Builders of robot axes and small machine tools need a compact brushless servo motor that bolts straight to a 70 mm gearbox and drives one axis all day. They buy through motion-control dealers, who want one stocked type that fits the gearboxes, drives and cable sets already in the field, and that they can service with ordinary tools.

The gearbox face is 70 mm square. It has a recess for a 60 j6 pilot 2.5 mm high and four M5 threads on a 75 mm circle, with the screws put in from the motor's side. It takes an 11 k6 shaft, 23 mm long, with a 4 mm key and an M4 end thread. Gearbox oil reaches the face.

The drive has a 325 V DC bus and a thermistor input, and reads resolvers or serial encoders. The cables run off to the rear and end in M23 plugs, with a 28 mm nut for power and a 26 mm nut for signals. The axis need not hold without power.

The maker has lathes, mills, grinders, presses, winding and printing. Local firms cast, mould, extrude, stamp, forge, bend sheet, harden and plate.

| Item | Target or limit |
|---|---|
| Yearly volume | 2,000 |
| Torque | 3.7 N m at stall, 3.0 N m at 3,900 rpm, 13 N m peak |
| Cooling | no fan; metal mounting plate, air at 40 C |
| Shaft load | 400 N radial at mid-length, 100 N toward the motor |
| Bearing life at that load and 3,900 rpm | 18,000 h |
| Rotor inertia | at most 1.2 kg cm² |
| Mass | at most 4 kg |
| Body | within 70 mm square, connectors on one side only |
| Length behind the mounting face | at most 230 mm |
| Height of connectors above the shaft axis | at most 75 mm |
| Protection | IP65 |
| Factory cost | about €400 |

# The design

**What sets the size**

Running at 3.0 N m and 3,900 rpm (408 rad/s) gives 1.2 kW. Three other cases size the motor: heat at 3.7 N m stall, strength at the 13 N m peak, and the bearings under 400 N at the middle of the shaft end.

**Torque from length, not diameter**

The gearbox fixes the body at 70 mm. A 63 mm stator leaves 3.0 mm of housing at the thinnest part of each flat. Torque grows with rotor diameter squared and inertia with its fourth power, so the rotor stays slim, 33.6 mm over its band, and the stack is 101.5 mm long. Magnets bring 0.51 kg cm², their sleeve 0.37 and the rest about 0.18.

A 76 mm stack would shorten the motor. It would need a third more current, and the copper loss would rise by about 45 percent on a smaller surface. The length limit allows the long one, since the axis need not hold without power and no brake has to fit behind it.

There are eight poles. With four, each pole would send twice the flux through the iron behind the slots. That iron would have to be 6 mm deep instead of 3 mm, and the space would come out of the slots.

Twelve coils lie in 24 slots, each spanning one full pole. Coils on single teeth, with 12 slots, have shorter ends but link only 0.87 of the flux. The length limit has room for end turns 16 mm high, so the full-pole winding wins.

Each phase has four coils of 35 turns in series. I estimate 0.83 N m per ampere, still to be measured. The voltage the motor generates at full speed is then 0.83 / √3 × 408 = 196 V between lines, and the bus can give 325 / √2 = 230 V.

**Magnets beside a hot winding**

Neodymium is cheaper and stronger when cold, but it loses about 0.12 percent per degree against 0.035 for samarium-cobalt. At 120 C the two are nearly level, and samarium-cobalt keeps its torque steady and resists rust. The grade is Sm2Co17 at 1.08 T. SmCo5 at about 0.9 T would give only 3.1 N m at the same current.

The 32 magnets sit in four rings, each turned 3.75 degrees from the last. Four such steps make one 15 degree slot pitch, which evens out cogging. Skewed slots would do the same, but straight slots keep the liners simple. At full speed a 7 g magnet pulls outward with about 17 N. With the peak torque, that loads its 250 mm² of bond by under 0.2 MPa, and a structural adhesive bears over 1 MPa hot. A 0.3 mm aramid band holds any piece that breaks loose. The running gap is 0.45 mm.

**Losing 130 W without a fan**

Stall takes 4.46 A. With 1.5 ohm a phase, and copper 1.45 times as resistive when hot, the loss is 3 × 4.46² × 1.5 × 1.45 = 130 W. The stack is therefore shrunk and bonded straight into an aluminium housing. I estimate 130 to 140 C in the winding, so the insulation is class F, for 155 C.

The slots have liners and wedges of 0.2 mm laminate, a PET film between aramid papers. The end turns are wrapped in aramid tape. A moulded PPS cap lines the rear casting where end turns and leads reach into it, and a thermistor on one coil trips the drive at 155 C. Held still at the worst angle, another phase may take 87 of the 130 W. Unless tests show it below 155 C, each phase needs a thermistor.

**One press fit carries the peak**

The steel sleeve under the magnets is pressed on the C45 shaft, H7 on s6, at least 0.010 mm tight. If 0.004 mm is lost to smoothed surfaces, the pressure is 29 MPa. At a friction of 0.12 on 23 mm of length that holds 28 N m, twice the peak. The shaft grips only on a 12 mm land at each end. Pressing then takes about 20 kN, where full-length contact would take over four times as much.

At the shaft end, treat the keyed section as an 8.5 mm round: 13 N m gives 108 MPa in shear, and normalised C45 yields at about 175. Fatigue at the keyway, with 400 N bending the shaft, is still to be worked out. A bare keyway would turn nothing in the gearbox, so a 4 x 4 x 16 mm parallel key comes fitted. It bears on 12 mm of straight side that stands 1.5 mm out of the shaft. The peak presses there with 13,000 / 5.5 / (12 × 1.5) = 131 MPa, against a yield point of about 305.

**A housing that grows more than its shaft**

The bearings stand 145 mm apart. Warmed by 80 K, the aluminium outgrows the steel by 0.13 mm, so one bearing must slide. The rear 6000 locates the shaft, which keeps the angle sensor in place. The front 6202 slides in the flange, and a wave washer presses it with up to 60 N.

The front bearing carries 400 × (1 + 24.2 / 144.8) = 467 N. With a rating of 8.06 kN it lasts 22,000 h. The rear one carries 67 N radially and 160 N along the shaft, an equivalent of about 260 N. With 4.75 kN it lasts 26,000 h.

The 6202 is 35 mm across and the stator bore 34.5 mm, so the rotor goes in from the front.

**Reading the angle at the hot end**

A serial encoder gives finer steps, but its electronics would sit next to the winding. A resolver is only iron and copper, and the drives read it. Its stator must be turned to match the magnets, up to 45 degrees each way with eight poles. A notch in the rear hub gives its leads 48 degrees. Three turned cleats then clamp it.

**A body for €400**

The cost aim decides the body. The stator housing is extruded 6063-T6, so the square, the shallow grooves and the corner screw ports come out of the press, and only the ends, bores, reliefs and holes are cut. A casting 139 mm long with 1 degree of draft would lose 2.4 mm a side, most of the 3.0 mm wall. A steel housing would add about 1.1 kg and break the mass limit.

The rear housing and cover hold rooms, bosses and wire windows that are slow to mill, so they are die-cast in A380. The front flange is mostly round, so it is turned from 6061-T6 bar and needs no die. Some 566,000 laminations a year pay for a progressive die. Bearings, seals, resolver and connectors are bought.

The gearbox screws go in from behind the flange, so each front corner of the housing has a relief 40 mm long. An 8.5 mm M5 head clears its wall by 0.3 mm.

**Plugs, leads and earth**

A straight receptacle with a 36 mm barrel would reach 71 mm above the axis before its plug is fitted. Swivel elbows lie flat, point to the rear and stop at 65 mm. At 29 mm apart, the two plug nuts clear each other by 2 mm.

Phase and thermistor leads pass the bearing wall through separate lined windows. Their spare length lies in the cover, so contacts can be crimped outside the elbows. Earth has its own screw.

**Oil in front, water all round**

A lip seal faces the gearbox. O-rings seal both spigots and both connector bases, and a flat gasket seals the cover. The rear screws need bonded washers, because their ports open to the outside at the corner reliefs. The connector screw holes are blind.

**Assembly and service**

The wound stator drops into the heated housing from the rear. The rear housing follows, with the leads threaded through before there is a rotor to pull on it. The rotor is guided in from the front and drawn home by its tail thread. Flange, seal, key, resolver and connectors follow; the key waits for the seal, whose lip can't pass it. Direct current locks the rotor while the resolver is set, and the cover goes on last.

Four screws open the cover to reach the resolver and leads. The seal changes from the front, once the key is out. New bearings mean drawing a magnetised rotor, which needs a guide.

**Check against the brief**

- Torque: 3.7, 3.0 and 13 N m are to be tested, with the winding temperature. Shaft and press fit carry the peak by calculation, but the shaft's fatigue is open.
- Shaft load and bearing life: met as calculated rating life, 22,000 h at the front against 18,000; the life of the warm grease is to be tested.
- Inertia: met, about 1.06 of 1.2 kg cm².
- Mass: met, about 3.5 of 4 kg.
- Body and length: met, 70 mm square and 205 of 230 mm.
- Connector height: met, 65 of 75 mm.
- Gearbox and plug sizes: met as drawn, with the 4 mm key in its keyway. The voltage margin at 3,900 rpm is to be worked out with the winding's inductance and tested, and the order of the contacts checked against the cable sets.
- Service with ordinary tools: met for the seal and leads. Missed for the bearings, which need a rotor guide, and for the resolver, which needs a current source to set it. Before release the guide used in assembly, which the model doesn't have, must be tried for drawing the magnetised rotor out as well, with fingers clear of the bore, and be offered to dealers. The buyer must accept that tool, and a bench supply to set the resolver.
- IP65, and the seal against gearbox oil: to be tested.
- Cost at 2,000 a year: not costed; that needs quotes before release. The extrusion, the castings, the straight slots and the bought units serve it.

Weak spots still open:
- The housing is only 1.4 mm thick between relief and stator, and 1.0 mm between relief and flange screw thread. The stress there from shrink fit and screws must be worked out, and the fit or the screws' torque eased if it is too high.
- A pull on the shaft above the washer's force takes up about 0.3 mm of end play. The buyer must say whether any gearbox pulls so hard.
- The end turns stand 0.8 mm from the ends of both spigots, with only their wrap between. That must be checked against the drive's voltage surges; if it falls short, the spigots' ends need insulating rings.
- At its tightest the sleeve's bore yields slightly, so pressing needs a trial.

design.py (build123d, millimetres) builds the pieces and their assembly, and ends with product, the parts list, where each made piece names the folder of its shop programs. Its other words: bodies: what moves as one, the first standing still; joins: how the copies of a body hold; joints: a tree, each at 0 in the pose drawn; flexible: thin and springy; cables: drawn only; order: each copy with the way it comes from, and how far; show: about six seconds of the product at work; in_place: wound, tied or threaded where it sits; yearly: how many are made in a year; spec: the ratings, loads, sizes and flows of such a product; drives: what moves each axis; tolerances: datums, sizes and fits that matter, by piece. Part 1 of 2:

FILE: design.py
"""Brushless servo motor, 70 mm frame, 3.7 N m, with resolver and two M23 elbow connectors.

The shaft lies along x, and x = 0 is the mounting face. Round pieces are built about their own z, which points to the rear.
"""
import math

from build123d import *


# Body
SIDE = 70
AXIS_HEIGHT = SIDE / 2
FLANGE_T, HOUSING_L, REAR_L, COVER_L = 9, 139, 29, 28
REAR_X = FLANGE_T + HOUSING_L
COVER_X = REAR_X + REAR_L
GROOVES, GROOVE_PITCH, GROOVE_R, GROOVE_DEPTH = 5, 13, 1.5, 0.5  # along each face
LEAD_IN, EDGE_BREAK = 0.5, 0.3

# Fits, on the diameter
SLIP_FIT, SPIGOT_FIT, PRESS_FIT, SHRINK_FIT, BEARING_FIT, GLUE_FIT = 0.03, 0.08, 0.03, 0.1, 0.01, 0.06

# Screws: thread, head diameter, head height, key
M3, M4 = (3, 5.5, 3, 2.5), (4, 7, 4, 3)  # ISO 4762
M4_LOW = (4, 7, 2.8, 2.5)  # DIN 7984
M4_LOBED, M2_5_SUNK = (4, 7, 4, 3.95), (2.5, 4.7, 1.5, 2.4)  # ISO 14579 and ISO 14581, with six-lobed sockets T20 and T8
PITCH = {2.5: 0.45, 3: 0.5, 4: 0.7}
CLEARANCE = {3: 3.4, 4: 4.5}

# Front flange: IEC 60072 face with a 60 j6 pilot and four holes for M5 on a 75 circle
FLANGE_CORNER_D = 94
PILOT_D, PILOT_H = 60, 2.5
MOUNT_PCD, MOUNT_HOLE_D, MOUNT_ANGLE = 75, 5.5, 45
FLANGE_SCREW_PCD, FLANGE_SCREW_ANGLE, FLANGE_SCREW_L = 70, 30, 12
FLANGE_CBORE_D, FLANGE_CBORE_DEPTH = 8, 4.5
FRONT_HUB_D, FRONT_HUB_X, HUB_CHAMFER = 40, 18, 1.5
FLANGE_POCKET_D, FLANGE_POCKET_X = 55, 9  # ring pocket that faces the end winding
WALL_BORE_D = 22  # the shaft's way through both bearing walls, wider than the resolver's rotor and the shaft circlip
TRACK_D, SEAL_D, SEAL_W = 12, 24, 7  # ISO 6194 lip seal 12 x 24 x 7
SEAL_X = SEAL_W - PILOT_H

# Spigots, O-rings and dowels at both ends of the stator housing
SPIGOT_L = 5
CORD, RING_GROOVE_W, RING_GROOVE_DEPTH, RING_LAND = 1.5, 2, 1.2, 1.3
FRONT_RING_D, REAR_RING_D, BASE_RING_D = 59, 60, 17
DOWEL_D, DOWEL_L, DOWEL_OUT, DOWEL_ANGLE = 3, 8, 3, 330  # front one, the rear one opposite, on the flange screws' circle
DOWEL_HOLE_D, DOWEL_HOLE_DEPTH = 3.1, 3.5

# Stator housing
HOUSING_CORNER_R = 7
PORT_AT, PORT_D = 28.5, 3  # extruded screw port in each corner; its rear end is drilled true to the bore, and tapped
RELIEF_AT, RELIEF_R, RELIEF_L, RELIEF_FILLET = 30, 9.5, 40, 2  # room for the mounting screws and their key
FRONT_BORE_D, BORE_LEAD_IN = 62, 1
FRONT_TAP_DEPTH, REAR_TAP_DEPTH, DRILL_PAST = 9.5, 11.5, 2.5

# Stator: 24 slots, 8 poles, one layer, 35 turns of 0.75 wire a coil, which fill three quarters of a slot and of an end turn.
# A phase has 1.5 ohm. At 3.7 N m it loses 130 W, and on a mounting plate in air at 40 C the winding reaches 130 to 140 C; class F bears 155.
STATOR_D, STATOR_BORE_D = 63, 34.5
LAMINATIONS, LAMINATION_T = 283, 0.35
STACK_X, STACK_L = 30, 101.5  # stacked to this length within half a sheet, so the count may vary
LAMINATION_STEP = (STACK_L - LAMINATION_T) / (LAMINATIONS - 1)  # a sheet and its bonding varnish
STACK_END = STACK_X + STACK_L
SLOTS, POLES = 24, 8
SLOT_PITCH = 360 / SLOTS
TOOTH_W, SLOT_MOUTH, SLOT_TOP_R, SLOT_FLOOR_R, SLOT_FILLET, TIP_FILLET = 2.3, 1.4, 18.2, 28.5, 0.8, 0.2
NOTCH_W, NOTCH_DEPTH = 2, 0.6  # clocks the laminations in the stacking fixture
LINER_T, LINER_CUFF = 0.2, 2
WEDGE_T, WEDGE_LAP = 0.2, 2.6  # the wedge is a U whose legs lie this far inside the liner
LINER_L = STACK_L + 2 * LINER_CUFF
LINER_EDGE_R, COPPER_R = SLOT_TOP_R + TIP_FILLET, SLOT_TOP_R + WEDGE_T
COIL_SPAN, COIL_PITCH, LEG_ARC = 360 / POLES, 4 * SLOT_PITCH, 13.4  # degrees; out of its slot a coil's side spreads to LEG_ARC

# End turns, pressed to size in two tiers, each coil's in a wrap of its own: radii, and heights from the stack
WRAP_T, WRAP_ARC, TIER_GAP, END_FILLET = 0.2, 0.6, 0.5, 1  # the wrap's thickness, and the same in degrees
OUTER_END_R, OUTER_TIER = 30.2, (LINER_CUFF + WRAP_T, 10.5)  # the outer coils arch over the inner coils' legs
LEG_R, LEG_NECK = 24.8, (4.4, 8.7)  # an inner coil's leg is flattened to this radius between these heights
FRONT_END_R, FRONT_END_H, FRONT_FLARE = 29.4, 15, 4.5  # in front the inner tier flares round the bearing hub
REAR_END_R, REAR_END_H = 25.8, 15.6  # at the rear it stands inside the spigot
INNER_TIER_FROM = OUTER_TIER[1] + TIER_GAP
TAPE_T, TAPE_W = 0.2, 8  # binds the outer tier
WINDING_END = STACK_END + REAR_END_H + WRAP_T
STAR_D, STAR_AT, STAR_ANGLE, STAR_ARC = 3, 13, 305, 30  # the sleeve over the star joint, laced inside the rear end turns
THERMISTOR_D, THERMISTOR_L, THERMISTOR_R, THERMISTOR_ANGLE = 2.5, 7, 22, 180

# Rotor
SLEEVE_D, MAGNET_T, BAND_T = 27, 3, 0.3
MAGNET_RINGS, MAGNET_L, MAGNET_ARC = 4, 25.3, 42
MAGNET_STEP = (STACK_L - MAGNET_L) / (MAGNET_RINGS - 1)
SKEW = SLOT_PITCH / MAGNET_RINGS  # from one ring of magnets to the next, against cogging
BALANCE_D, BALANCE_T = 32, 4

# Bearings: bore, outside, width, inner ring's outside, ball
FRONT_BEARING, REAR_BEARING = (15, 35, 11, 21.4, 5.95), (10, 26, 8, 15.1, 4.76)  # 6202 and 6000
WAVE_OD, WAVE_ID, WAVE_T, WAVE_HIGH, WAVE_FREE = 34.6, 29, 0.4, 1.7, 3  # a closed ring of three waves; fitted, it presses with 60 N
WAVE_X = 5.5
FRONT_BEARING_X = WAVE_X + WAVE_HIGH
SHAFT_CLIP_D, SHAFT_CLIP_T, BORE_CLIP_D, BORE_CLIP_T, CLIP_PLAY = 14.3, 1, 27.2, 1.2, 0.1  # DIN 471 and DIN 472

# Resolver, size 15
RESOLVER_D, RESOLVER_L, RESOLVER_BORE, RESOLVER_ROTOR_D, RESOLVER_GAP = 36.83, 16, 9.52, 21, 0.35
RESOLVER_RIM, RESOLVER_GROOVE_W, RESOLVER_GROOVE_D = 2, 2.35, 34.3
RESOLVER_FLANK = RESOLVER_L - RESOLVER_RIM - RESOLVER_GROOVE_W  # the cleats bear here
SPACER_D, SPACER_BORE = 14, 10.1
WASHER_D, WASHER_BORE, WASHER_T, NUT_AF, NUT_T = 16, 8.4, 1.6, 13, 6.8  # ISO 7089 M8 and ISO 8673 M8 x 1
CLEAT_ANGLES = (10, 170, 270)  # clear of the arc through which the leads swing
CLEATS, CLEAT_AT, CLEAT_D, CLEAT_T, CLEAT_FOOT_D, CLEAT_SCREW_L = len(CLEAT_ANGLES), 22.3, 10, 1.5, 7, 8
CLEAT_SQUEEZE = 0.2  # the foot stands off until its heel tips down, so the screw's pull (0.5 N m) goes to the resolver

# Rear housing, from its front face
REAR_CORNER_R = 3
DRAFT_OUT, DRAFT_IN, DRAFT_PIN = 1, 2, 1.5  # the sides of both castings lean in to the rear
CAST_STOCK, PAD_STOCK, CAST_FILLET = 0.5, 1, 0.8
REAR_END_SIDE = round(SIDE - 2 * REAR_L * math.tan(math.radians(DRAFT_OUT)), 1)
ROOM_SIDE, ROOM_TOP, ROOM_R = 63, 29, 1.8  # the room inside, at its mouth
HUB_FROM, WEB_FROM, WEB_TO, SPIGOT_BORE_D = 2, 4, 7.5, 57
CAP_T, CAP_PLAY, CAP_RIM, CAP_BORE, CAP_FILLET = 1, 0.3, -5.2, 34, 1.2  # the insulating cap that lines the spigot and the web
REAR_HUB_D, RING_POCKET_D, RING_POCKET_W, RING_POCKET_TO = 43, 36, 4, 13
REAR_BEARING_AT, RESOLVER_AT = 5.5, 18
REAR_BEARING_X, RESOLVER_X = REAR_X + REAR_BEARING_AT, REAR_X + RESOLVER_AT
SPACER_X = REAR_BEARING_X + REAR_BEARING[2]
CLEAT_FOOT_H = RESOLVER_AT + RESOLVER_FLANK - REAR_L - CLEAT_SQUEEZE
CLEAT_BOSS_D, EARTH_BOSS_D, EARTH_AT, EARTH_ANGLE = 7, 8, 23, 305
WINDOW_AT, WINDOW_W = 25.2, 3.8
PHASE_WINDOW, SENSOR_WINDOW = (40, 80), (118, 136)  # two crescents, from and to: the thermistor's leads pass apart from the phases
LEAD_NOTCH_ARC, LEAD_NOTCH_AT = 116, 23.5  # with its leads the resolver turns 48 degrees each way; nulling it to 8 poles takes 45
CORNER_BOSS_D, CORNER_CORE_D, REAR_CBORE_D, REAR_CBORE_DEPTH, REAR_SCREW_L = 10.5, 4.2, 7.5, 4, 35
SEALING_WASHER = (4.1, 7, 1)  # bore, outside, thickness: shuts each corner screw's hole
HUB_TAP_DEPTH, COVER_TAP_DEPTH = 8, 10
PAD_TAP_DEPTH, PAD_DRILL_DEPTH, LEAD_HOLE_DEPTH = 4.3, 5.1, 8  # the connectors' screw holes are blind
LUG_D, LUG_T, LUG_REACH, LUG_BARREL_D, LUG_H, LOCK_WASHER_T, EARTH_SCREW_L = 8, 0.8, 6.5, 3.4, 11, 0.5, 8

# Rear cover and gasket
COVER_CORNER_R, COVER_EDGE_R = 4, 1.5
COVER_FLOOR, COVER_LIP, REBATE_DEPTH, GASKET_T, GASKET_W = 2.5, 1, 1.6, 2, 3.3
COVER_SCREW_GRID, COVER_BOSS_D, COVER_SCREW_L = (56, 28), 7.5, 30
COVER_CBORE_D, COVER_CBORE_DEPTH, COVER_CORE_D = 6.6, 6.5, 3.2
COVER_PILOT_D, COVER_PILOT_H, PILOT_HOLE_D, PILOT_HOLE_DEPTH = 5.35, 1.5, 5.5, 2

# Shaft: 11 k6 x 23, with its shoulder in the mounting face (IEC 60072), with a DIN 6885 keyway and a DIN 332 centre hole, M4
SHAFT_END_D, SHAFT_END_L = 11, 23
JOURNAL_X = 5  # the seal's track runs from the mounting face to here, where the bearing's larger seat begins
KEYWAY_W, KEYWAY_DEPTH, KEYWAY_L, KEYWAY_ANGLE = 4, 2.5, 16, 140
SHAFT_KEY_H = 4  # stands 1.5 out of the shaft
CENTRE_SINK_D, CENTRE_TAP_DEPTH = 4.6, 10
COLLAR_D, ROTOR_SEAT_D, REAR_SHOULDER_D = 20, 15, 14
NUT_THREAD_D, NUT_PITCH, THREAD_RELIEF_D, THREAD_RELIEF_W, SHAFT_TAIL_X = 8, 1, 6.6, 2, 192
SHAFT_GROOVE_W, RUN_OUT, TAIL_CENTRE_D = SHAFT_CLIP_T + CLIP_PLAY, 0.4, 3.4
SLEEVE_LAND, WAIST_RAMP = 12, 1  # the sleeve grips at its two ends only, so 20 kN presses it on
LAND_LIMITS = (0.028, 0.039)  # over ROTOR_SEAT_D: s6 of ISO 286
STEP_BACK = 0.5  # a step stands this far inside the piece that is clamped over it
FRONT_SHOULDER_X = FRONT_BEARING_X + FRONT_BEARING[2]
ROTOR_SEAT_FROM, ROTOR_SEAT_TO = STACK_X - BALANCE_T, STACK_END + BALANCE_T + LEAD_IN
RESOLVER_SEAT_FROM, RESOLVER_SEAT_TO = RESOLVER_X - STEP_BACK, RESOLVER_X + RESOLVER_L - STEP_BACK

# Connectors: M23 x 1 swivel elbows on 25 mm bases with holes 19.8 apart; sizes from the base's middle
CONNECTOR_AT, CONNECTOR_Y = 13, 14.5  # the bases' screw holes keep clear of the corner counterbores; plug nuts of 28 and 26 stand 2 apart
CONNECTOR_X = REAR_X + CONNECTOR_AT
BASE_SIDE, BASE_T, BASE_R, BASE_HOLES, BASE_HOLE_D, BASE_SCREW_L = 25, 2.5, 2.5, 19.8, 2.7, 6
LEAD_HOLE_D, SWIVEL_D, SWIVEL_TOP = 15, 18, 7.5
NECK_D, HEAD_D, BARREL_H, HEAD_FLAT = 22, 23, 17, 12
BARREL_STEPS = [(24.6, 7), (23.4, 8), (25.4, 12), (24.2, 16), (23.2, 23)]  # diameter, and where it ends
BARREL_AF, BARREL_L, COUPLING_D = 24, 36, 23
BARREL_BORE_FROM = -4.5
INSERT_D, INSERT_FROM, INSERT_TO, CONTACT_FROM, CONTACT_TO, KEY_W = 19, 14, 25, 11, 33, 2
POWER_PIN_D, SIGNAL_PIN_D = 2, 1
POWER_RINGS, SIGNAL_RINGS = [(5.5, 6, 0)], [(6.3, 9, 90), (2.5, 3, 90)]  # radius, contacts, first angle

# Leads
POWER_LEAD_D, SIGNAL_LEAD_D = 1.9, 0.9
LINK_D, SENSOR_LEAD_D = 1.3, 1.3  # over their silicone-glass sleeves
SLEEVING_T, SLEEVING_PROUD = 0.4, 1

UP = (Align.CENTER, Align.CENTER, Align.MIN)
DOWN = (Align.CENTER, Align.CENTER, Align.MAX)


def polar(radius, angle):
    return radius * math.cos(math.radians(angle)), radius * math.sin(math.radians(angle))


def drafted(depth, angle):
    return depth * math.tan(math.radians(angle))


def half_section(*points):
    """A sketch to revolve about z, from (diameter, z) points."""
    with BuildSketch(Plane.XZ) as section:
        with BuildLine():
            Polyline(*[(d / 2, z) for d, z in points], close=True)
        make_face()
    return section.sketch


def ring_section(bore, outside, length, edge=EDGE_BREAK):
    """The half section of a ring with four chamfers."""
    return half_section((bore + 2 * edge, 0), (outside - 2 * edge, 0), (outside, edge), (outside, length - edge),
                        (outside - 2 * edge, length), (bore + 2 * edge, length), (bore, length - edge), (bore, edge))


def spigot_outline(bore, face, way):
    """(diameter, z) along a spigot with its O-ring groove, from the tip to the face that it stands on."""
    d, root = bore - SPIGOT_FIT, bore - 2 * RING_GROOVE_DEPTH
    steps = [(d - 2 * LEAD_IN, SPIGOT_L), (d, SPIGOT_L - LEAD_IN), (d, RING_LAND + RING_GROOVE_W), (root, RING_LAND + RING_GROOVE_W),
             (root, RING_LAND), (d, RING_LAND), (d, 0)]
    return [(diameter, face + way * z) for diameter, z in steps]


def blind_hole(d, depth):
    """A hole down from z = 0 with the point of a 140 degree drill."""
    with BuildPart(mode=Mode.PRIVATE) as hole:
        revolve(half_section((0, 0), (d, 0), (d, -depth), (0, -depth - drafted(d / 2, 20))), Axis.Z)
    return hole.part


def tapped_hole(d, depth, past=DRILL_PAST):
    """A thread down from z = 0, and its tap drill's hole beyond."""
    with BuildPart(mode=Mode.PRIVATE) as hole:
        add(blind_hole(d - PITCH[d], depth + past))
        Cylinder(d / 2, depth, align=DOWN)
    return hole.part


def around(radius, count, first):
    return [polar(radius, first + 360 * k / count) for k in range(count)]


def grid(width, height):
    return [(i * width / 2, j * height / 2) for i, j in ((1, 1), (-1, 1), (-1, -1), (1, -1))]


MOUNT_HOLES = around(MOUNT_PCD / 2, 4, MOUNT_ANGLE)
FLANGE_SCREWS = around(FLANGE_SCREW_PCD / 2, 4, FLANGE_SCREW_ANGLE)
FRONT_DOWEL, REAR_DOWEL = around(FLANGE_SCREW_PCD / 2, 2, DOWEL_ANGLE)
PORTS = grid(2 * PORT_AT, 2 * PORT_AT)
COVER_SCREWS = grid(*COVER_SCREW_GRID)
CLEAT_SCREWS = [polar(CLEAT_AT, angle) for angle in CLEAT_ANGLES]
EARTH_SCREW = polar(EARTH_AT, EARTH_ANGLE)
CONNECTORS = [(CONNECTOR_Y, CONNECTOR_AT), (-CONNECTOR_Y, CONNECTOR_AT)]  # power, feedback: across the pad, and along it
PAD_SCREWS = [(y + a, z + b) for y, z in CONNECTORS for a, b in grid(BASE_HOLES, BASE_HOLES)]
POWER_PINS = [spot for ring in POWER_RINGS for spot in around(*ring)]
SIGNAL_PINS = [spot for ring in SIGNAL_RINGS for spot in around(*ring)]


def groove_spots(faces):
    """The centres of the grooves' arcs, on the faces at these angles."""
    out = SIDE / 2 + GROOVE_R - GROOVE_DEPTH
    return [Rot(0, 0, angle) * Pos(out, (k - (GROOVES - 1) / 2) * GROOVE_PITCH) for angle in faces for k in range(GROOVES)]


# ---------------------------------------------------------------- body
def make_front_flange():
    bearing_d, back = FRONT_BEARING[1], FLANGE_T + SPIGOT_L
    with BuildPart() as flange:
        Box(SIDE, SIDE, FLANGE_T, align=UP)
        revolve(half_section((0, 0), (FLANGE_CORNER_D - 2 * LEAD_IN, 0), (FLANGE_CORNER_D, LEAD_IN), (FLANGE_CORNER_D, FLANGE_T), (0, FLANGE_T)),
                Axis.Z, mode=Mode.INTERSECT)
        revolve(half_section((0, -PILOT_H), (PILOT_D - 2 * LEAD_IN, -PILOT_H), (PILOT_D, LEAD_IN - PILOT_H), (PILOT_D, 0), (0, 0)), Axis.Z)
        revolve(half_section((0, back), *spigot_outline(FRONT_BORE_D, FLANGE_T, 1), (0, FLANGE_T)), Axis.Z)
        with BuildSketch(Plane.XY.offset(FLANGE_POCKET_X)):
            Circle(FLANGE_POCKET_D / 2)
        extrude(amount=SPIGOT_L, mode=Mode.SUBTRACT)
        with BuildSketch(Plane.XY.offset(FLANGE_POCKET_X)):
            Circle(FRONT_HUB_D / 2)
        extrude(amount=FRONT_HUB_X - FLANGE_POCKET_X)
        chamfer(flange.edges().sort_by(Axis.Z)[-1], HUB_CHAMFER)
        # seal seat, wall, and the pocket in which the front bearing slides
        revolve(half_section((0, -PILOT_H), (SEAL_D + 2 * EDGE_BREAK, -PILOT_H), (SEAL_D, EDGE_BREAK - PILOT_H), (SEAL_D, SEAL_X),
                             (WALL_BORE_D, SEAL_X), (WALL_BORE_D, WAVE_X), (bearing_d + BEARING_FIT, WAVE_X),
                             (bearing_d + BEARING_FIT, FRONT_HUB_X - LEAD_IN), (bearing_d + 2 * LEAD_IN, FRONT_HUB_X), (0, FRONT_HUB_X)),
                Axis.Z, mode=Mode.SUBTRACT)
        with Locations(*MOUNT_HOLES):
            Cylinder(MOUNT_HOLE_D / 2, FLANGE_T, align=UP, mode=Mode.SUBTRACT)
        with Locations(*FLANGE_SCREWS):
            Cylinder(CLEARANCE[4] / 2, FLANGE_T, align=UP, mode=Mode.SUBTRACT)
            Cylinder(FLANGE_CBORE_D / 2, FLANGE_CBORE_DEPTH, align=UP, mode=Mode.SUBTRACT)
        with Locations((*FRONT_DOWEL, FLANGE_T)):
            Cylinder(DOWEL_HOLE_D / 2, DOWEL_HOLE_DEPTH, align=DOWN, mode=Mode.SUBTRACT)
    return flange.part


def housing_profile():
    """The extruded section, without its bore."""
    with BuildSketch() as profile:
        RectangleRounded(SIDE, SIDE, HOUSING_CORNER_R)
        with Locations(*groove_spots((0, 90, 180, 270))):
            Circle(GROOVE_R, mode=Mode.SUBTRACT)
        with Locations(*PORTS):
            Circle(PORT_D / 2, mode=Mode.SUBTRACT)
    return profile.sketch


def housing_bore():
    """(diameter, z) along the bore from the rear: stator seat, its shoulder, and the flange's register."""
    shoulder, flare = STACK_X - FLANGE_T, 2 * drafted(BORE_LEAD_IN, 20)
    return [(STATOR_D + flare, HOUSING_L), (STATOR_D, HOUSING_L - BORE_LEAD_IN), (STATOR_D, shoulder), (FRONT_BORE_D, shoulder),
            (FRONT_BORE_D, BORE_LEAD_IN), (FRONT_BORE_D + flare, 0)]


def make_stator_housing():
    with BuildPart() as relief:
        Cylinder(RELIEF_R, RELIEF_L, align=UP)
        fillet(relief.edges().sort_by(Axis.Z)[-1], RELIEF_FILLET)
    with BuildPart() as housing:
        extrude(housing_profile(), HOUSING_L)
        revolve(half_section((0, HOUSING_L), *housing_bore(), (0, 0)), Axis.Z, mode=Mode.SUBTRACT)
        with GridLocations(2 * RELIEF_AT, 2 * RELIEF_AT, 2, 2):
            add(relief.part, mode=Mode.SUBTRACT)
        with Locations(*FLANGE_SCREWS):
            add(tapped_hole(4, FRONT_TAP_DEPTH), rotation=(180, 0, 0), mode=Mode.SUBTRACT)
        with Locations(*[(*port, HOUSING_L) for port in PORTS]):
            Cylinder((4 - PITCH[4]) / 2, REAR_TAP_DEPTH + DRILL_PAST, align=DOWN, mode=Mode.SUBTRACT)
            Cylinder(M4[0] / 2, REAR_TAP_DEPTH, align=DOWN, mode=Mode.SUBTRACT)
        with Locations(Location((*FRONT_DOWEL, 0), (180, 0, 0)), Location((*REAR_DOWEL, HOUSING_L))):
            add(blind_hole(DOWEL_D, DOWEL_L - DOWEL_OUT + 1), mode=Mode.SUBTRACT)
    return housing.part


def tapering_down(outline, top, bottom, angle=DRAFT_IN):
    """That outline at top, narrowing to bottom: a core of the die, or a pin that hangs down."""
    with BuildPart(mode=Mode.PRIVATE) as core:
        for face in outline.faces():
            extrude(Pos(0, 0, top) * -face, top - bottom, taper=angle)
    return core.part


def discs(d, spots):
    with BuildSketch() as sketch:
        with Locations(*spots):
            Circle(d / 2)
    return sketch.sketch


def room_outline(top, corner_bosses):
    """The mouth of the room in the rear housing or the cover, round the screw bosses."""
    with BuildSketch() as room:
        with Locations((0, -ROOM_SIDE / 2)):
            Rectangle(ROOM_SIDE, ROOM_SIDE / 2 + top, align=(Align.CENTER, Align.MIN))
        with Locations(*COVER_SCREWS):
            Circle(COVER_BOSS_D / 2, mode=Mode.SUBTRACT)
        if corner_bosses:
            with GridLocations(2 * PORT_AT + CORNER_BOSS_D, 2 * PORT_AT + CORNER_BOSS_D, 2, 2):
                RectangleRounded(2 * CORNER_BOSS_D, 2 * CORNER_BOSS_D, CORNER_BOSS_D / 2, mode=Mode.SUBTRACT)
        offset(amount=-ROOM_R)  # in and out again: this rounds every corner
        offset(amount=ROOM_R)
    return room.sketch


def window_outline(angles):
    ends = [polar(WINDOW_AT, angle) for angle in angles]
    with BuildSketch() as window:
        Circle(WINDOW_AT + WINDOW_W / 2)
        Circle(WINDOW_AT - WINDOW_W / 2, mode=Mode.SUBTRACT)
        Polygon((0, 0), *[(2 * x, 2 * y) for x, y in ends], align=None, mode=Mode.INTERSECT)
        fillet(window.vertices(), WINDOW_W / 2 - 0.3)
    return window.sketch


def lean(depth):
    """How much a cored diameter narrows over that depth."""
    return 2 * drafted(depth, DRAFT_IN)


def cored_holes(spots, d, bottom, top):
    """Holes formed by two pins that meet halfway."""
    with BuildPart(mode=Mode.PRIVATE) as hole:
        revolve(half_section((0, bottom), (d, bottom), (d - 2 * drafted((top - bottom) / 2, DRAFT_PIN), (bottom + top) / 2), (d, top), (0, top)), Axis.Z)
    return [Pos(*spot) * hole.part for spot in spots]


def front_core(start, end):
    """Half section of the die's front core: the recess, a ring pocket round the bearing hub, and the bearing pocket."""
    outer, inner, narrower = RING_POCKET_D + RING_POCKET_W, RING_POCKET_D - RING_POCKET_W, lean(RING_POCKET_TO - WEB_FROM)
    pocket_d, bore_d, floor = REAR_BEARING[1] - 2 * CAST_STOCK, WALL_BORE_D - 2 * CAST_STOCK, REAR_BEARING_AT + REAR_BEARING[2] - CAST_STOCK
    outline = half_section((0, start), (SPIGOT_BORE_D + lean(WEB_FROM - start), start), (SPIGOT_BORE_D, WEB_FROM), (outer, WEB_FROM),
                           (outer - narrower, RING_POCKET_TO), (inner + narrower, RING_POCKET_TO), (inner, HUB_FROM), (pocket_d, HUB_FROM),
                           (pocket_d - lean(floor - HUB_FROM), floor), (bore_d, floor), (bore_d - lean(end - floor), end), (0, end))
    face = outline.face()
    return face.fillet_2d(CAST_FILLET, [v for v in face.vertices() if v.Z > 0 and v.X > bore_d / 2 + 1])


def rear_housing_casting():
    """The rear housing as it leaves the die, with stock on all faces that fit."""
    front, back, tip = -CAST_STOCK, REAR_L + CAST_STOCK, -SPIGOT_L - CAST_STOCK
    seat_floor = RESOLVER_AT + CAST_STOCK
    root = lean(back - WEB_TO)
    with BuildPart() as room:
        add(tapering_down(room_outline(ROOM_TOP, True), back, WEB_TO))
        # the hub stands in it, with bosses for the resolver's cleats and the earth screw
        with BuildSketch(Plane.XY.offset(WEB_TO)) as hub:
            Circle((REAR_HUB_D + root) / 2)
            with Locations(*CLEAT_SCREWS):
                Circle((CLEAT_BOSS_D + root) / 2)
            with Locations(EARTH_SCREW):
                Circle((EARTH_BOSS_D + root) / 2)
            fillet([v for v in hub.vertices() if abs(2 * math.hypot(v.X, v.Y) - REAR_HUB_D - root) < 0.01], ROOM_R)
        extrude(amount=back - WEB_TO, taper=DRAFT_IN, mode=Mode.SUBTRACT)
        fillet(room.edges().group_by(Axis.Z)[0], CAST_FILLET)
    with BuildPart() as casting:
        with BuildSketch(Plane.XY.offset(front)):
            with Locations((0, PAD_STOCK / 2)):
                RectangleRounded(SIDE, SIDE + PAD_STOCK, REAR_CORNER_R)
            with Locations(*groove_spots((0, 180, 270))):
                Circle(GROOVE_R, mode=Mode.SUBTRACT)
        extrude(amount=back - front, taper=DRAFT_OUT)
        add(room.part, mode=Mode.SUBTRACT)
        # spigot
        spigot_d = STATOR_D + 2 * CAST_STOCK
        revolve(half_section((0, tip), (spigot_d - lean(SPIGOT_L), tip), (spigot_d, front), (0, front)), Axis.Z)
        fillet([e for e in casting.edges().filter_by(GeomType.CIRCLE) if abs(2 * e.radius - spigot_d) < 0.01], CAST_FILLET)
        revolve(front_core(tip, seat_floor), Axis.Z, mode=Mode.SUBTRACT)
        # the die's rear cores: resolver seat, notch in which its leads swing, windows for the stator's leads
        seat = tapering_down(discs(RESOLVER_D - 2 * CAST_STOCK, [(0, 0)]), back, seat_floor)
        add(seat.fillet(CAST_FILLET, seat.edges().group_by(Axis.Z)[0]), mode=Mode.SUBTRACT)
        with BuildSketch(mode=Mode.PRIVATE) as notch:
            Circle(REAR_HUB_D / 2 + ROOM_R)
            Polygon((0, 0), *[polar(SIDE, 90 + side * LEAD_NOTCH_ARC / 2) for side in (-1, 1)], align=None, mode=Mode.INTERSECT)
        add(tapering_down(notch.sketch, back, LEAD_NOTCH_AT), mode=Mode.SUBTRACT)
        for angles in (PHASE_WINDOW, SENSOR_WINDOW):
            add(tapering_down(window_outline(angles), WEB_TO, WEB_FROM), mode=Mode.SUBTRACT)
        add(cored_holes(PORTS, CORNER_CORE_D, front, back), mode=Mode.SUBTRACT)
    return casting.part


def make_rear_housing():
    bearing_d, floor, groove = REAR_BEARING[1] + BEARING_FIT, REAR_BEARING_AT + REAR_BEARING[2], REAR_BEARING_AT - BORE_CLIP_T - CLIP_PLAY
    casting = rear_housing_casting()
    with BuildPart() as housing:
        add(casting)
        # turned from the front: spigot, seating face, bearing pocket with its circlip groove
        revolve(half_section((SPIGOT_BORE_D, -SPIGOT_L), *spigot_outline(STATOR_D, 0, -1), (2 * SIDE, 0), (2 * SIDE, -2 * SPIGOT_L),
                             (SPIGOT_BORE_D, -2 * SPIGOT_L)), Axis.Z, mode=Mode.SUBTRACT)
        revolve(half_section((0, HUB_FROM), (bearing_d + 2 * LEAD_IN, HUB_FROM), (bearing_d, HUB_FROM + LEAD_IN), (bearing_d, groove),
                             (BORE_CLIP_D, groove), (BORE_CLIP_D, REAR_BEARING_AT), (bearing_d, REAR_BEARING_AT), (bearing_d, floor),
                             (WALL_BORE_D, floor), (WALL_BORE_D, REAR_L), (0, REAR_L)), Axis.Z, mode=Mode.SUBTRACT)
        # milled and bored from the rear: face and resolver seat
        split(bisect_by=Plane.XY.offset(REAR_L), keep=Keep.BOTTOM)
        revolve(half_section((0, RESOLVER_AT), (RESOLVER_D + SLIP_FIT, RESOLVER_AT), (RESOLVER_D + SLIP_FIT, REAR_L - LEAD_IN),
                             (RESOLVER_D + 2 * LEAD_IN, REAR_L), (0, REAR_L)), Axis.Z, mode=Mode.SUBTRACT)
        with Locations(Plane.XY.offset(REAR_L)):
            with Locations(*PORTS):
                CounterBoreHole(CLEARANCE[4] / 2, REAR_CBORE_D / 2, REAR_CBORE_DEPTH)
            with Locations(*COVER_SCREWS):
                add(tapped_hole(3, COVER_TAP_DEPTH), mode=Mode.SUBTRACT)
                Cylinder(PILOT_HOLE_D / 2, PILOT_HOLE_DEPTH, align=DOWN, mode=Mode.SUBTRACT)
            with Locations(*CLEAT_SCREWS):
                add(tapped_hole(3, HUB_TAP_DEPTH), mode=Mode.SUBTRACT)
            with Locations(EARTH_SCREW):
                add(tapped_hole(4, HUB_TAP_DEPTH + 1), mode=Mode.SUBTRACT)
        with Locations(REAR_DOWEL):
            Cylinder(DOWEL_HOLE_D / 2, DOWEL_HOLE_DEPTH, align=UP, mode=Mode.SUBTRACT)
        # connector pad
        pad = Plane((0, SIDE / 2, 0), x_dir=(-1, 0, 0), z_dir=(0, 1, 0))
        split(bisect_by=pad, keep=Keep.BOTTOM)
        with Locations(pad):
            with Locations(*CONNECTORS):
                Cylinder(LEAD_HOLE_D / 2, LEAD_HOLE_DEPTH, align=DOWN, mode=Mode.SUBTRACT)
            with Locations(*PAD_SCREWS):
                Cylinder((2.5 - PITCH[2.5]) / 2, PAD_DRILL_DEPTH, align=DOWN, mode=Mode.SUBTRACT)
                Cylinder(2.5 / 2, PAD_TAP_DEPTH, align=DOWN, mode=Mode.SUBTRACT)
    return housing.part


def cap_section(inset, bore):
    """Half section of all that lies this far inside the winding cap's outer face."""
    d, floor = SPIGOT_BORE_D - CAP_PLAY - 2 * inset, WEB_FROM - inset
    face = half_section((bore, CAP_RIM), (d + lean(WEB_FROM - CAP_RIM), CAP_RIM), (d + lean(inset), floor), (bore, floor)).face()
    return face.fillet_2d(CAP_FILLET - inset, [face.vertices().group_by(Axis.Z)[-1].sort_by(Axis.X)[-1]])


def make_winding_cap():
    """Keeps the rear end turns, their links and the leads off the casting; the sleevings in its two holes clock it."""
    with BuildPart() as cap:
        revolve(cap_section(0, CAP_BORE), Axis.Z)
        revolve(cap_section(CAP_T, 0), Axis.Z, mode=Mode.SUBTRACT)
        for angles in (PHASE_WINDOW, SENSOR_WINDOW):
            add(tapering_down(window_outline(angles), WEB_TO, 0), mode=Mode.SUBTRACT)
    return cap.part


def cover_casting():
    """The cover as it leaves the die."""
    seat = COVER_L - COVER_CBORE_DEPTH
    with BuildPart() as room:
        extrude(room_outline(ROOM_SIDE / 2, False), COVER_L - COVER_FLOOR, taper=DRAFT_IN)
        fillet(room.edges().group_by(Axis.Z)[-1], CAST_FILLET)
    with BuildPart() as cover:
        with BuildSketch():
            RectangleRounded(REAR_END_SIDE, REAR_END_SIDE, COVER_CORNER_R)
        extrude(amount=COVER_L, taper=DRAFT_OUT)
        fillet(cover.edges().group_by(Axis.Z)[-1], COVER_EDGE_R)
        add(room.part, mode=Mode.SUBTRACT)
        with BuildSketch():  # rebate: the lip round it seats on the rear housing and sets the gasket's squeeze
            RectangleRounded(REAR_END_SIDE - 2 * COVER_LIP, REAR_END_SIDE - 2 * COVER_LIP, COVER_CORNER_R - COVER_LIP)
        extrude(amount=REBATE_DEPTH, taper=DRAFT_IN, mode=Mode.SUBTRACT)
        add(tapering_down(discs(COVER_PILOT_D, COVER_SCREWS), REBATE_DEPTH, -COVER_PILOT_H))
        chamfer(cover.edges().group_by(Axis.Z)[0], EDGE_BREAK)
        add(tapering_down(discs(COVER_CBORE_D, COVER_SCREWS), COVER_L, seat), mode=Mode.SUBTRACT)
        add(cored_holes(COVER_SCREWS, COVER_CORE_D, -COVER_PILOT_H, seat), mode=Mode.SUBTRACT)
    return cover.part


def make_rear_cover():
    casting = cover_casting()
    with BuildPart() as cover:
        add(casting)
        with Locations(*COVER_SCREWS):
            Hole(CLEARANCE[3] / 2)
    return cover.part


def gasket_outline():
    side, hole_d = REAR_END_SIDE - 2 * COVER_LIP - 0.6, PILOT_HOLE_D
    with BuildSketch() as opening:
        Rectangle(side - 2 * GASKET_W, side - 2 * GASKET_W)
        with Locations(*COVER_SCREWS):
            Circle(hole_d / 2 + GASKET_W, mode=Mode.SUBTRACT)
        fillet([v for v in opening.vertices() if abs(v.X) > side / 2 - GASKET_W - 0.01], ROOM_R)
    with BuildSketch() as outline:
        RectangleRounded(side, side, COVER_CORNER_R - COVER_LIP)
        add(opening.sketch, mode=Mode.SUBTRACT)
        with Locations(*COVER_SCREWS):
            Circle(hole_d / 2, mode=Mode.SUBTRACT)
    return outline.sketch


def make_cover_gasket():
    with BuildPart() as gasket:
        extrude(gasket_outline(), GASKET_T)
    return gasket.part


# ---------------------------------------------------------------- stator
def slot_half_width(r, inset=0):
    """Half the width of a slot between parallel-sided teeth, at r from the axis."""
    half = math.radians(SLOT_PITCH / 2)
    return r * math.tan(half) - (TOOTH_W / 2 + inset) / math.cos(half)


def slot_section(start, inset=0):
    """A slot along +x from start to its floor, less a lining of that thickness."""
    floor = SLOT_FLOOR_R - inset
    with BuildSketch() as slot:
        Polygon(*[(r, side * slot_half_width(r, inset)) for r, side in ((start, -1), (floor, -1), (floor, 1), (start, 1))], align=None)
        fillet(slot.vertices().group_by(Axis.X)[-1], SLOT_FILLET - inset)
    return slot.sketch


def slot_punch():
    """A slot with its mouth, which reaches into the bore."""
    with BuildSketch() as punch:
        add(slot_section(SLOT_TOP_R))
        fillet(punch.vertices().group_by(Axis.X)[0], TIP_FILLET)
        with Locations((SLOT_TOP_R, 0)):
            RectangleRounded(4, SLOT_MOUTH, TIP_FILLET)
    return punch.sketch


def notch_punch():
    with BuildSketch() as punch:
        with Locations((0, -STATOR_D / 2)):
            RectangleRounded(NOTCH_W, 2 * NOTCH_DEPTH, TIP_FILLET)
    return punch.sketch


def make_lamination():
    punch, notch = slot_punch(), notch_punch()
    with BuildPart() as lamination:
        with BuildSketch():
            Circle((STATOR_D + SHRINK_FIT) / 2)
            Circle(STATOR_BORE_D / 2, mode=Mode.SUBTRACT)
            with PolarLocations(0, SLOTS, SLOT_PITCH / 2):
                add(punch, mode=Mode.SUBTRACT)
            add(notch, mode=Mode.SUBTRACT)
        extrude(amount=LAMINATION_T)
    return lamination.part


def make_slot_liner():
    with BuildPart() as liner:
        extrude(slot_section(LINER_EDGE_R), LINER_L)
        extrude(slot_section(SLOT_TOP_R, LINER_T), LINER_L, mode=Mode.SUBTRACT)
    return liner.part


def slot_top(depth, end):
    """The top of a lined slot as far as end, less that depth of its wedge."""
    start = SLOT_TOP_R + depth
    with BuildSketch() as top:
        Polygon(*[(r, side * slot_half_width(r, LINER_T + depth)) for r, side in ((start, -1), (end, -1), (end, 1), (start, 1))], align=None)
        fillet(top.vertices().group_by(Axis.X)[0], 2 * WEDGE_T - depth)
    return top.sketch


def make_slot_wedge():
    with BuildPart() as wedge:
        extrude(slot_top(0, LINER_EDGE_R + WEDGE_LAP), LINER_L)
        extrude(slot_top(WEDGE_T, SLOT_FLOOR_R), LINER_L, mode=Mode.SUBTRACT)
    return wedge.part


def bundle_section(points, rounded):
    """A section of end turns from (radius, height) points, with some corners rounded."""
    face = half_section(*[(2 * r, h) for r, h in points]).face()
    return face.fillet_2d(END_FILLET, [v for v in face.vertices() if any(math.dist((v.X, v.Z), spot) < 0.01 for spot in rounded)])


def outer_section():
    foot, top = OUTER_TIER
    points = [(COPPER_R, foot), (OUTER_END_R, foot), (OUTER_END_R, top), (COPPER_R, top)]
    return bundle_section(points, points[1:])


def inner_section(radius, height, flare=0):
    """An inner coil's leg, and the tier that it rises to."""
    foot, spread = OUTER_TIER[0], min(radius - LEG_R, INNER_TIER_FROM - LEG_NECK[1])
    leg = [(COPPER_R, foot), (SLOT_FLOOR_R, foot), (SLOT_FLOOR_R, foot + WRAP_T), (LEG_R, LEG_NECK[0]), (LEG_R, LEG_NECK[1]), (LEG_R + spread, LEG_NECK[1] + spread)]
    tier = [(radius, height), (COPPER_R + flare, height)]
    return bundle_section([*leg, (radius, INNER_TIER_FROM), *tier, (COPPER_R, height - flare)] if flare else leg + tier, tier)


def swept(section, arc, grow=0):
    """That section, grown all round, over an arc about +x."""
    with BuildPart(mode=Mode.PRIVATE) as solid:
        with BuildSketch(mode=Mode.PRIVATE) as flat:
            add(Plane.XZ.to_local_coords(section))
            if grow:
                offset(amount=grow, kind=Kind.INTERSECTION)
        revolve(Plane.XZ.rotated((0, 0, -arc / 2)) * flat.sketch, Axis.Z, arc)
    return solid.part


def end_turn(section, arch, wrapped=False):
    """A coil's end turn on z = 0, bare or as large as its wrap: two legs, and a bridge over the arch between them."""
    grow, wider = (WRAP_T, 2 * WRAP_ARC) if wrapped else (0, 0)
    with BuildPart(mode=Mode.PRIVATE) as turn:
        add(swept(section, COIL_SPAN + LEG_ARC + wider, grow))
        add(swept(arch, COIL_SPAN - LEG_ARC - wider, TIER_GAP - grow), mode=Mode.SUBTRACT)
    return turn.part


def end_shapes():
    """Section and arch of an outer coil's end turns, and of an inner coil's at the front and at the rear."""
    outer, front, rear = outer_section(), inner_section(FRONT_END_R, FRONT_END_H, FRONT_FLARE), inner_section(REAR_END_R, REAR_END_H)
    below = half_section((STATOR_BORE_D, 0), (SIDE, 0), (SIDE, OUTER_TIER[1]), (STATOR_BORE_D, OUTER_TIER[1])).face()
    passing = inner_section(FRONT_END_R, REAR_END_H + END_FILLET, END_FILLET)
    return (outer, passing), (front, below), (rear, below)


def coil_sides(start, length):
    """The copper in two slots, three slots apart."""
    with BuildSketch() as side:
        add(slot_section(LINER_EDGE_R + WEDGE_LAP, LINER_T))
        add(slot_top(WEDGE_T, LINER_EDGE_R + WEDGE_LAP))
    with BuildPart(mode=Mode.PRIVATE) as sides:
        with BuildSketch(Plane.XY.offset(start)):
            with PolarLocations(0, 2, -COIL_SPAN / 2, 2 * COIL_SPAN):
                add(side.sketch)
        extrude(amount=length)
    return sides.part


def coil(front, rear):
    with BuildPart() as winding:
        add(coil_sides(-OUTER_TIER[0], STACK_L + 2 * OUTER_TIER[0]))
        add(end_turn(*front), rotation=(180, 0, 0))
        with Locations((0, 0, STACK_L)):
            add(end_turn(*rear))
    return winding.part


def make_outer_coil():
    outer, _, _ = end_shapes()
    return coil(outer, outer)


def make_inner_coil():
    _, front, rear = end_shapes()
    return coil(front, rear)


def make_coil_wrap(section, arch):
    """The phase insulation: it closes round an end turn, down to the cuffs of its two slot liners."""
    with BuildPart() as wrap:
        add(end_turn(section, arch, wrapped=True))
        add(end_turn(section, arch), mode=Mode.SUBTRACT)
        add(coil_sides(0, OUTER_TIER[0]), mode=Mode.SUBTRACT)
    return wrap.part


def make_star_sleeve():
    with BuildPart() as sleeve:
        with BuildSketch(Plane.XZ):
            with Locations((COPPER_R - WRAP_T - STAR_D / 2, 0)):
                RectangleRounded(STAR_D, STAR_D, STAR_D / 4)
        revolve(axis=Axis.Z, revolution_arc=STAR_ARC)
    return sleeve.part


def band(bore, thickness, length):
    with BuildPart() as ring:
        with BuildSketch():
            Circle(bore / 2 + thickness)
            Circle(bore / 2, mode=Mode.SUBTRACT)
        extrude(amount=length)
    return ring.part


def make_end_tape():
    return band(2 * (OUTER_END_R + WRAP_T), TAPE_T, TAPE_W)


def make_thermistor():
    with BuildPart() as bead:
        Box(THERMISTOR_D, THERMISTOR_L, THERMISTOR_D, align=UP)
        fillet(bead.edges().filter_by(Axis.Y), THERMISTOR_D / 3)
    return bead.part


# ---------------------------------------------------------------- rotor
def shaft_steps():
    """(diameter, from, to) of each step of the shaft, from the drive end."""
    relief_to = RESOLVER_SEAT_TO + THREAD_RELIEF_W
    return [(SHAFT_END_D + BEARING_FIT, -SHAFT_END_L, 0),
            (TRACK_D, 0, JOURNAL_X),
            (FRONT_BEARING[0] + BEARING_FIT, JOURNAL_X, FRONT_SHOULDER_X),
            (COLLAR_D, FRONT_SHOULDER_X, ROTOR_SEAT_FROM),
            (ROTOR_SEAT_D + PRESS_FIT, ROTOR_SEAT_FROM, ROTOR_SEAT_TO),
            (REAR_SHOULDER_D, ROTOR_SEAT_TO, REAR_BEARING_X),
            (REAR_BEARING[0] + BEARING_FIT, REAR_BEARING_X, RESOLVER_SEAT_FROM),
            (RESOLVER_BORE - 2 * BEARING_FIT, RESOLVER_SEAT_FROM, RESOLVER_SEAT_TO),
            (THREAD_RELIEF_D, RESOLVER_SEAT_TO, relief_to),
            (NUT_THREAD_D, relief_to, SHAFT_TAIL_X)]


def shaft_grooves():
    """(diameter, from) of the circlip's groove, and of the grinding wheel's run-outs at three shoulders."""
    return [(SHAFT_CLIP_D, FRONT_BEARING_X - SHAFT_GROOVE_W), (FRONT_BEARING[0] - RUN_OUT, FRONT_SHOULDER_X - SHAFT_GROOVE_W),
            (ROTOR_SEAT_D - RUN_OUT, ROTOR_SEAT_FROM), (REAR_BEARING[0] - RUN_OUT, REAR_BEARING_X)]


def shaft_waist():
    """(diameter, z) along the relief between the sleeve's two lands."""
    land_d, waist_d, start, end = ROTOR_SEAT_D + PRESS_FIT, ROTOR_SEAT_D - RUN_OUT, STACK_X + SLEEVE_LAND, STACK_END - SLEEVE_LAND
    return [(land_d, start), (waist_d, start + WAIST_RAMP), (waist_d, end - WAIST_RAMP), (land_d, end)]


def rims(shaft, fronts, rears):
    """The edges at the front ends of some steps, and at the rear ends of others."""
    wanted = [(d, start) for d, start, _ in fronts] + [(d, end) for d, _, end in rears]
    return [e for e in shaft.edges().filter_by(GeomType.CIRCLE) for d, z in wanted if math.dist((2 * e.radius, e.arc_center.Z), (d, z)) < 0.01]

def make_shaft():
    steps = shaft_steps()
    end, track, journal, collar, seat, rear_shoulder, rear_journal, resolver_seat, _, thread = steps
    with BuildPart() as shaft:
        revolve(half_section((0, -SHAFT_END_L), *[(d, z) for d, *span in steps for z in span], (0, SHAFT_TAIL_X)), Axis.Z)
        chamfer(rims(shaft, [end], [thread]), LEAD_IN)
        chamfer(rims(shaft, [track, journal, collar], [collar, seat, rear_shoulder, resolver_seat]), EDGE_BREAK)
        chamfer(rims(shaft, [], [rear_journal]), (rear_journal[0] - resolver_seat[0]) / 2 - BEARING_FIT)
        for d, z in shaft_grooves():
            revolve(half_section((d, z), (COLLAR_D, z), (COLLAR_D, z + SHAFT_GROOVE_W), (d, z + SHAFT_GROOVE_W)), Axis.Z, mode=Mode.SUBTRACT)
        revolve(half_section(*shaft_waist(), (COLLAR_D, STACK_END - SLEEVE_LAND), (COLLAR_D, STACK_X + SLEEVE_LAND)), Axis.Z, mode=Mode.SUBTRACT)
        with Locations((0, 0, SHAFT_TAIL_X)):
            Cone(0, TAIL_CENTRE_D / 2, drafted(TAIL_CENTRE_D / 2, 60), align=DOWN, mode=Mode.SUBTRACT)
        with BuildSketch(Plane.YZ.offset(SHAFT_END_D / 2 - KEYWAY_DEPTH)):
            with Locations((0, -SHAFT_END_L / 2)):
                SlotOverall(KEYWAY_L, KEYWAY_W, rotation=90)
        extrude(amount=SHAFT_END_D / 2, mode=Mode.SUBTRACT)
        with Locations(Location((0, 0, -SHAFT_END_L), (180, 0, 0))):
            add(tapped_hole(4, CENTRE_TAP_DEPTH), mode=Mode.SUBTRACT)
            Cone(0, CENTRE_SINK_D / 2, drafted(CENTRE_SINK_D / 2, 60), align=DOWN, mode=Mode.SUBTRACT)
    return shaft.part


def make_shaft_key():
    """Built where it lies in the shaft."""
    with BuildPart() as key:
        with BuildSketch(Plane.YZ.offset(SHAFT_END_D / 2 - KEYWAY_DEPTH)):
            with Locations((0, -SHAFT_END_L / 2)):
                SlotOverall(KEYWAY_L, KEYWAY_W, rotation=90)
        extrude(amount=SHAFT_KEY_H)
    return key.part


def turned_ring(bore, outside, length, edge=EDGE_BREAK):
    with BuildPart() as ring:
        revolve(ring_section(bore, outside, length, edge), Axis.Z)
    return ring.part


def make_rotor_sleeve():
    return turned_ring(ROTOR_SEAT_D, SLEEVE_D - GLUE_FIT, STACK_L, LEAD_IN)


def make_balance_ring():
    return turned_ring(ROTOR_SEAT_D, BALANCE_D, BALANCE_T, LEAD_IN)


def make_magnet():
    with BuildPart() as magnet:
        with BuildSketch(Plane.XZ.rotated((0, 0, -MAGNET_ARC / 2))):
            with Locations((SLEEVE_D / 2, 0)):
                Rectangle(MAGNET_T, MAGNET_L, align=(Align.MIN, Align.MIN))
        revolve(axis=Axis.Z, revolution_arc=MAGNET_ARC)
    return magnet.part


def make_rotor_band():
    return band(SLEEVE_D + 2 * MAGNET_T, BAND_T, STACK_L)


# ---------------------------------------------------------------- bearings and seals
def ball_track(bore, outside, width, ball_d):
    with BuildPart(mode=Mode.PRIVATE) as track:
        with Locations((0, 0, width / 2)):
            Torus((bore + outside) / 4, ball_d / 2)
    return track.part


def make_inner_ring(bore, outside, width, ring_d, ball_d):
    with BuildPart() as ring:
        revolve(ring_section(bore, ring_d, width), Axis.Z)
        add(ball_track(bore, outside, width, ball_d + SLIP_FIT), mode=Mode.SUBTRACT)
    return ring.part


def make_outer_ring(bore, outside, width, ring_d, ball_d):
    """With its balls, cage and seals."""
    with BuildPart() as ring:
        revolve(ring_section(ring_d + 2 * EDGE_BREAK, outside, width), Axis.Z)
        add(ball_track(bore, outside, width, ball_d))
    return ring.part


def make_wave_washer():
    def wave(d):
        rise = (WAVE_HIGH - WAVE_T) / 2
        return Edge.make_spline([(*polar(d / 2, a), rise + rise * math.cos(math.radians(3 * a))) for a in range(0, 360, 10)], periodic=True)
    with BuildPart() as washer:
        extrude(Face.make_surface_from_curves(wave(WAVE_ID), wave(WAVE_OD)), amount=WAVE_T, dir=(0, 0, 1))
    return washer.part


def make_shaft_circlip(lug=3.6, back=2.2, hole=1.7, wide=3.4, gap=3.3):
    inner, across = SHAFT_CLIP_D / 2, (gap + wide) / 2
    with BuildPart() as clip:
        with BuildSketch() as flat:
            with Locations((0, 0.2 * back)):
                Circle(inner + 0.8 * back)
            with GridLocations(2 * across, 0, 2, 1), Locations((0, -0.6 * inner)):
                Rectangle(wide, inner + lug, align=(Align.CENTER, Align.MAX))
            Circle(inner + lug, mode=Mode.INTERSECT)
            Circle(inner, mode=Mode.SUBTRACT)
            Rectangle(gap, inner + 2 * lug, align=(Align.CENTER, Align.MAX), mode=Mode.SUBTRACT)
            fillet(flat.vertices(), 0.15 * back)
            with GridLocations(2 * across, 0, 2, 1), Locations((0, -math.sqrt((inner + lug - hole) ** 2 - across**2))):
                Circle(hole / 2, mode=Mode.SUBTRACT)
        extrude(amount=SHAFT_CLIP_T)
    return clip.part


def make_bore_circlip(lug=4.7, back=2.8, hole=2, gap=5.3):
    outer = BORE_CLIP_D / 2
    reach, across = outer - lug + hole, gap / 2 + hole
    turn = math.asin(across / reach)
    with BuildPart() as clip:
        with BuildSketch() as flat:
            Circle(outer + back)
            with Locations((0, -0.2 * back)):
                Circle(outer - 0.8 * back, mode=Mode.SUBTRACT)
            with Locations(Rot(0, 0, math.degrees(turn))), Locations((-gap / 4, -outer)):
                Rectangle(2 * hole + gap / 2, 2 * lug)
            mirror(about=Plane.YZ)
            Circle(outer, mode=Mode.INTERSECT)
            Rectangle(gap, 2 * outer, align=(Align.CENTER, Align.MAX), mode=Mode.SUBTRACT)
            fillet(flat.vertices(), 0.2 * back)
            with GridLocations(2 * across, 0, 2, 1), Locations((0, -reach * math.cos(turn))):
                Circle(hole / 2, mode=Mode.SUBTRACT)
        extrude(amount=BORE_CLIP_T)
    return clip.part


def make_shaft_seal():
    """From its open side, which faces the gearbox's oil; the lip lies wholly behind the mounting face."""
    d = TRACK_D
    with BuildPart() as seal:
        revolve(half_section((SEAL_D - 0.4, 0), (SEAL_D, 0.3), (SEAL_D, SEAL_W - 0.6), (SEAL_D - 0.8, SEAL_W), (d + 2.2, SEAL_W), (d + 1.8, 5.8),
                             (d, 4.1), (d + 1.6, 2.6), (d + 4.2, 2.6), (d + 4.2, 2.9), (d + 3.4, 3.2), (d + 3.4, 4.6), (d + 4.4, 5.8),
                             (SEAL_D - 4, 5.8), (SEAL_D - 4, 0)), Axis.Z)
    return seal.part


def make_garter_spring():
    with BuildPart() as spring:
        with Locations((0, 0, 3.9)):
            Torus(TRACK_D / 2 + 2.4, 0.7)
    return spring.part


def make_o_ring(bore):
    with BuildPart() as ring:
        Torus((bore + CORD) / 2, CORD / 2)
    return ring.part


# ---------------------------------------------------------------- resolver
def make_resolver_stator():
    bore = RESOLVER_ROTOR_D + 2 * RESOLVER_GAP
    with BuildPart() as stator:
        revolve(ring_section(bore, RESOLVER_D, RESOLVER_L), Axis.Z)
        for z in (RESOLVER_RIM, RESOLVER_FLANK):  # clamp grooves
            revolve(half_section((RESOLVER_GROOVE_D, z), (SIDE, z), (SIDE, z + RESOLVER_GROOVE_W), (RESOLVER_GROOVE_D, z + RESOLVER_GROOVE_W)),
                    Axis.Z, mode=Mode.SUBTRACT)
    return stator.part


def make_resolver_rotor():
    return turned_ring(RESOLVER_BORE, RESOLVER_ROTOR_D, RESOLVER_L)


def make_resolver_spacer():
    return turned_ring(SPACER_BORE, SPACER_D, RESOLVER_X - SPACER_X)


def make_resolver_cleat():
    top, hole = CLEAT_FOOT_H + CLEAT_T, CLEARANCE[3]
    with BuildPart() as cleat:
        revolve(half_section((hole, 0), (CLEAT_D - 2 * EDGE_BREAK, 0), (CLEAT_D, EDGE_BREAK), (CLEAT_D, CLEAT_T), (CLEAT_FOOT_D, CLEAT_T),
                             (CLEAT_FOOT_D, top), (hole, top)), Axis.Z)
    return cleat.part


# ---------------------------------------------------------------- connectors
def make_connector_base():
    with BuildPart() as base:
        with BuildSketch():
            RectangleRounded(BASE_SIDE, BASE_SIDE, BASE_R)
        extrude(amount=BASE_T)
        with Locations((0, 0, BASE_T)), GridLocations(BASE_HOLES, BASE_HOLES, 2, 2):  # the heads lie flush, and the elbow swings over them
            CounterSinkHole(BASE_HOLE_D / 2, M2_5_SUNK[1] / 2, counter_sink_angle=90)
        Cylinder((SWIVEL_D + PRESS_FIT) / 2, SWIVEL_TOP, align=UP)
        chamfer(base.edges().group_by(Axis.Z)[-1], LEAD_IN)
        Hole(LEAD_HOLE_D / 2)
        add(band(BASE_RING_D - CORD / 3, RING_GROOVE_W, RING_GROOVE_DEPTH), mode=Mode.SUBTRACT)
    return base.part


def barrel_plane(x):
    return Plane.YZ.offset(x).shift_origin((x, 0, BARREL_H))


def make_connector_elbow():
    (head_d, head_to), barrel_to = BARREL_STEPS[0], BARREL_STEPS[-1][1]
    with BuildPart() as elbow:
        with BuildSketch(barrel_plane(head_to)):
            Circle(head_d / 2)
        extrude(amount=-HEAD_D)
        with BuildSketch():  # the head is round in plan, and flat on top
            SlotCenterPoint((HEAD_D / 2, 0), (0, 0), HEAD_D)
        extrude(amount=BARREL_H + HEAD_FLAT, mode=Mode.INTERSECT)
        for (_, start), (d, end) in zip(BARREL_STEPS, BARREL_STEPS[1:]):
            with BuildSketch(barrel_plane(start)):
                Circle(d / 2)
                Rectangle(BARREL_AF, SIDE, mode=Mode.INTERSECT)
            extrude(amount=end - start)
        with BuildSketch(Plane.XY.offset(BASE_T)):
            Circle(NECK_D / 2)
        extrude(amount=BARREL_H - BASE_T)
        Cylinder(SWIVEL_D / 2, SWIVEL_TOP, align=UP, mode=Mode.SUBTRACT)
        Cylinder(LEAD_HOLE_D / 2, BARREL_H, align=UP, mode=Mode.SUBTRACT)
        with BuildSketch(barrel_plane(barrel_to)):
            Circle(INSERT_D / 2)
        extrude(amount=BARREL_BORE_FROM - barrel_to, mode=Mode.SUBTRACT)
    return elbow.part


def make_connector_thread():
    """The bright M23 x 1 end for the plug's nut, with the rib that keys the plug."""
    length = BARREL_L - BARREL_STEPS[-1][1]
    with BuildPart() as sleeve:
        revolve(half_section((INSERT_D, 0), (COUPLING_D, 0), (COUPLING_D, 1.5), (COUPLING_D - 1.6, 1.5), (COUPLING_D - 1.6, 2.5), (COUPLING_D, 3.2),
                             (COUPLING_D, length - 1), (COUPLING_D - 2, length), (INSERT_D + 2 * LEAD_IN, length), (INSERT_D, length - LEAD_IN)), Axis.Z)
        with Locations((0, INSERT_D / 2, INSERT_TO - BARREL_STEPS[-1][1])):
            Box(KEY_W, KEY_W, CONTACT_TO - INSERT_TO, align=UP)
    return sleeve.part


def make_insert(pins, pin_d):
    with BuildPart() as insert:
        with BuildSketch():
            Circle(INSERT_D / 2)
            with Locations(*pins):
                Circle(pin_d / 2, mode=Mode.SUBTRACT)
        extrude(amount=INSERT_TO - INSERT_FROM)
    return insert.part


def make_contact(pin_d):
    """A pin with its crimp barrel."""
    with BuildPart() as contact:
        Cylinder(pin_d / 2, CONTACT_TO - CONTACT_FROM, align=UP)
        chamfer(contact.edges().sort_by(Axis.Z)[-1], pin_d / 4)
        Cylinder(pin_d / 2 + 0.4, INSERT_FROM - CONTACT_FROM, align=UP)
    return contact.part
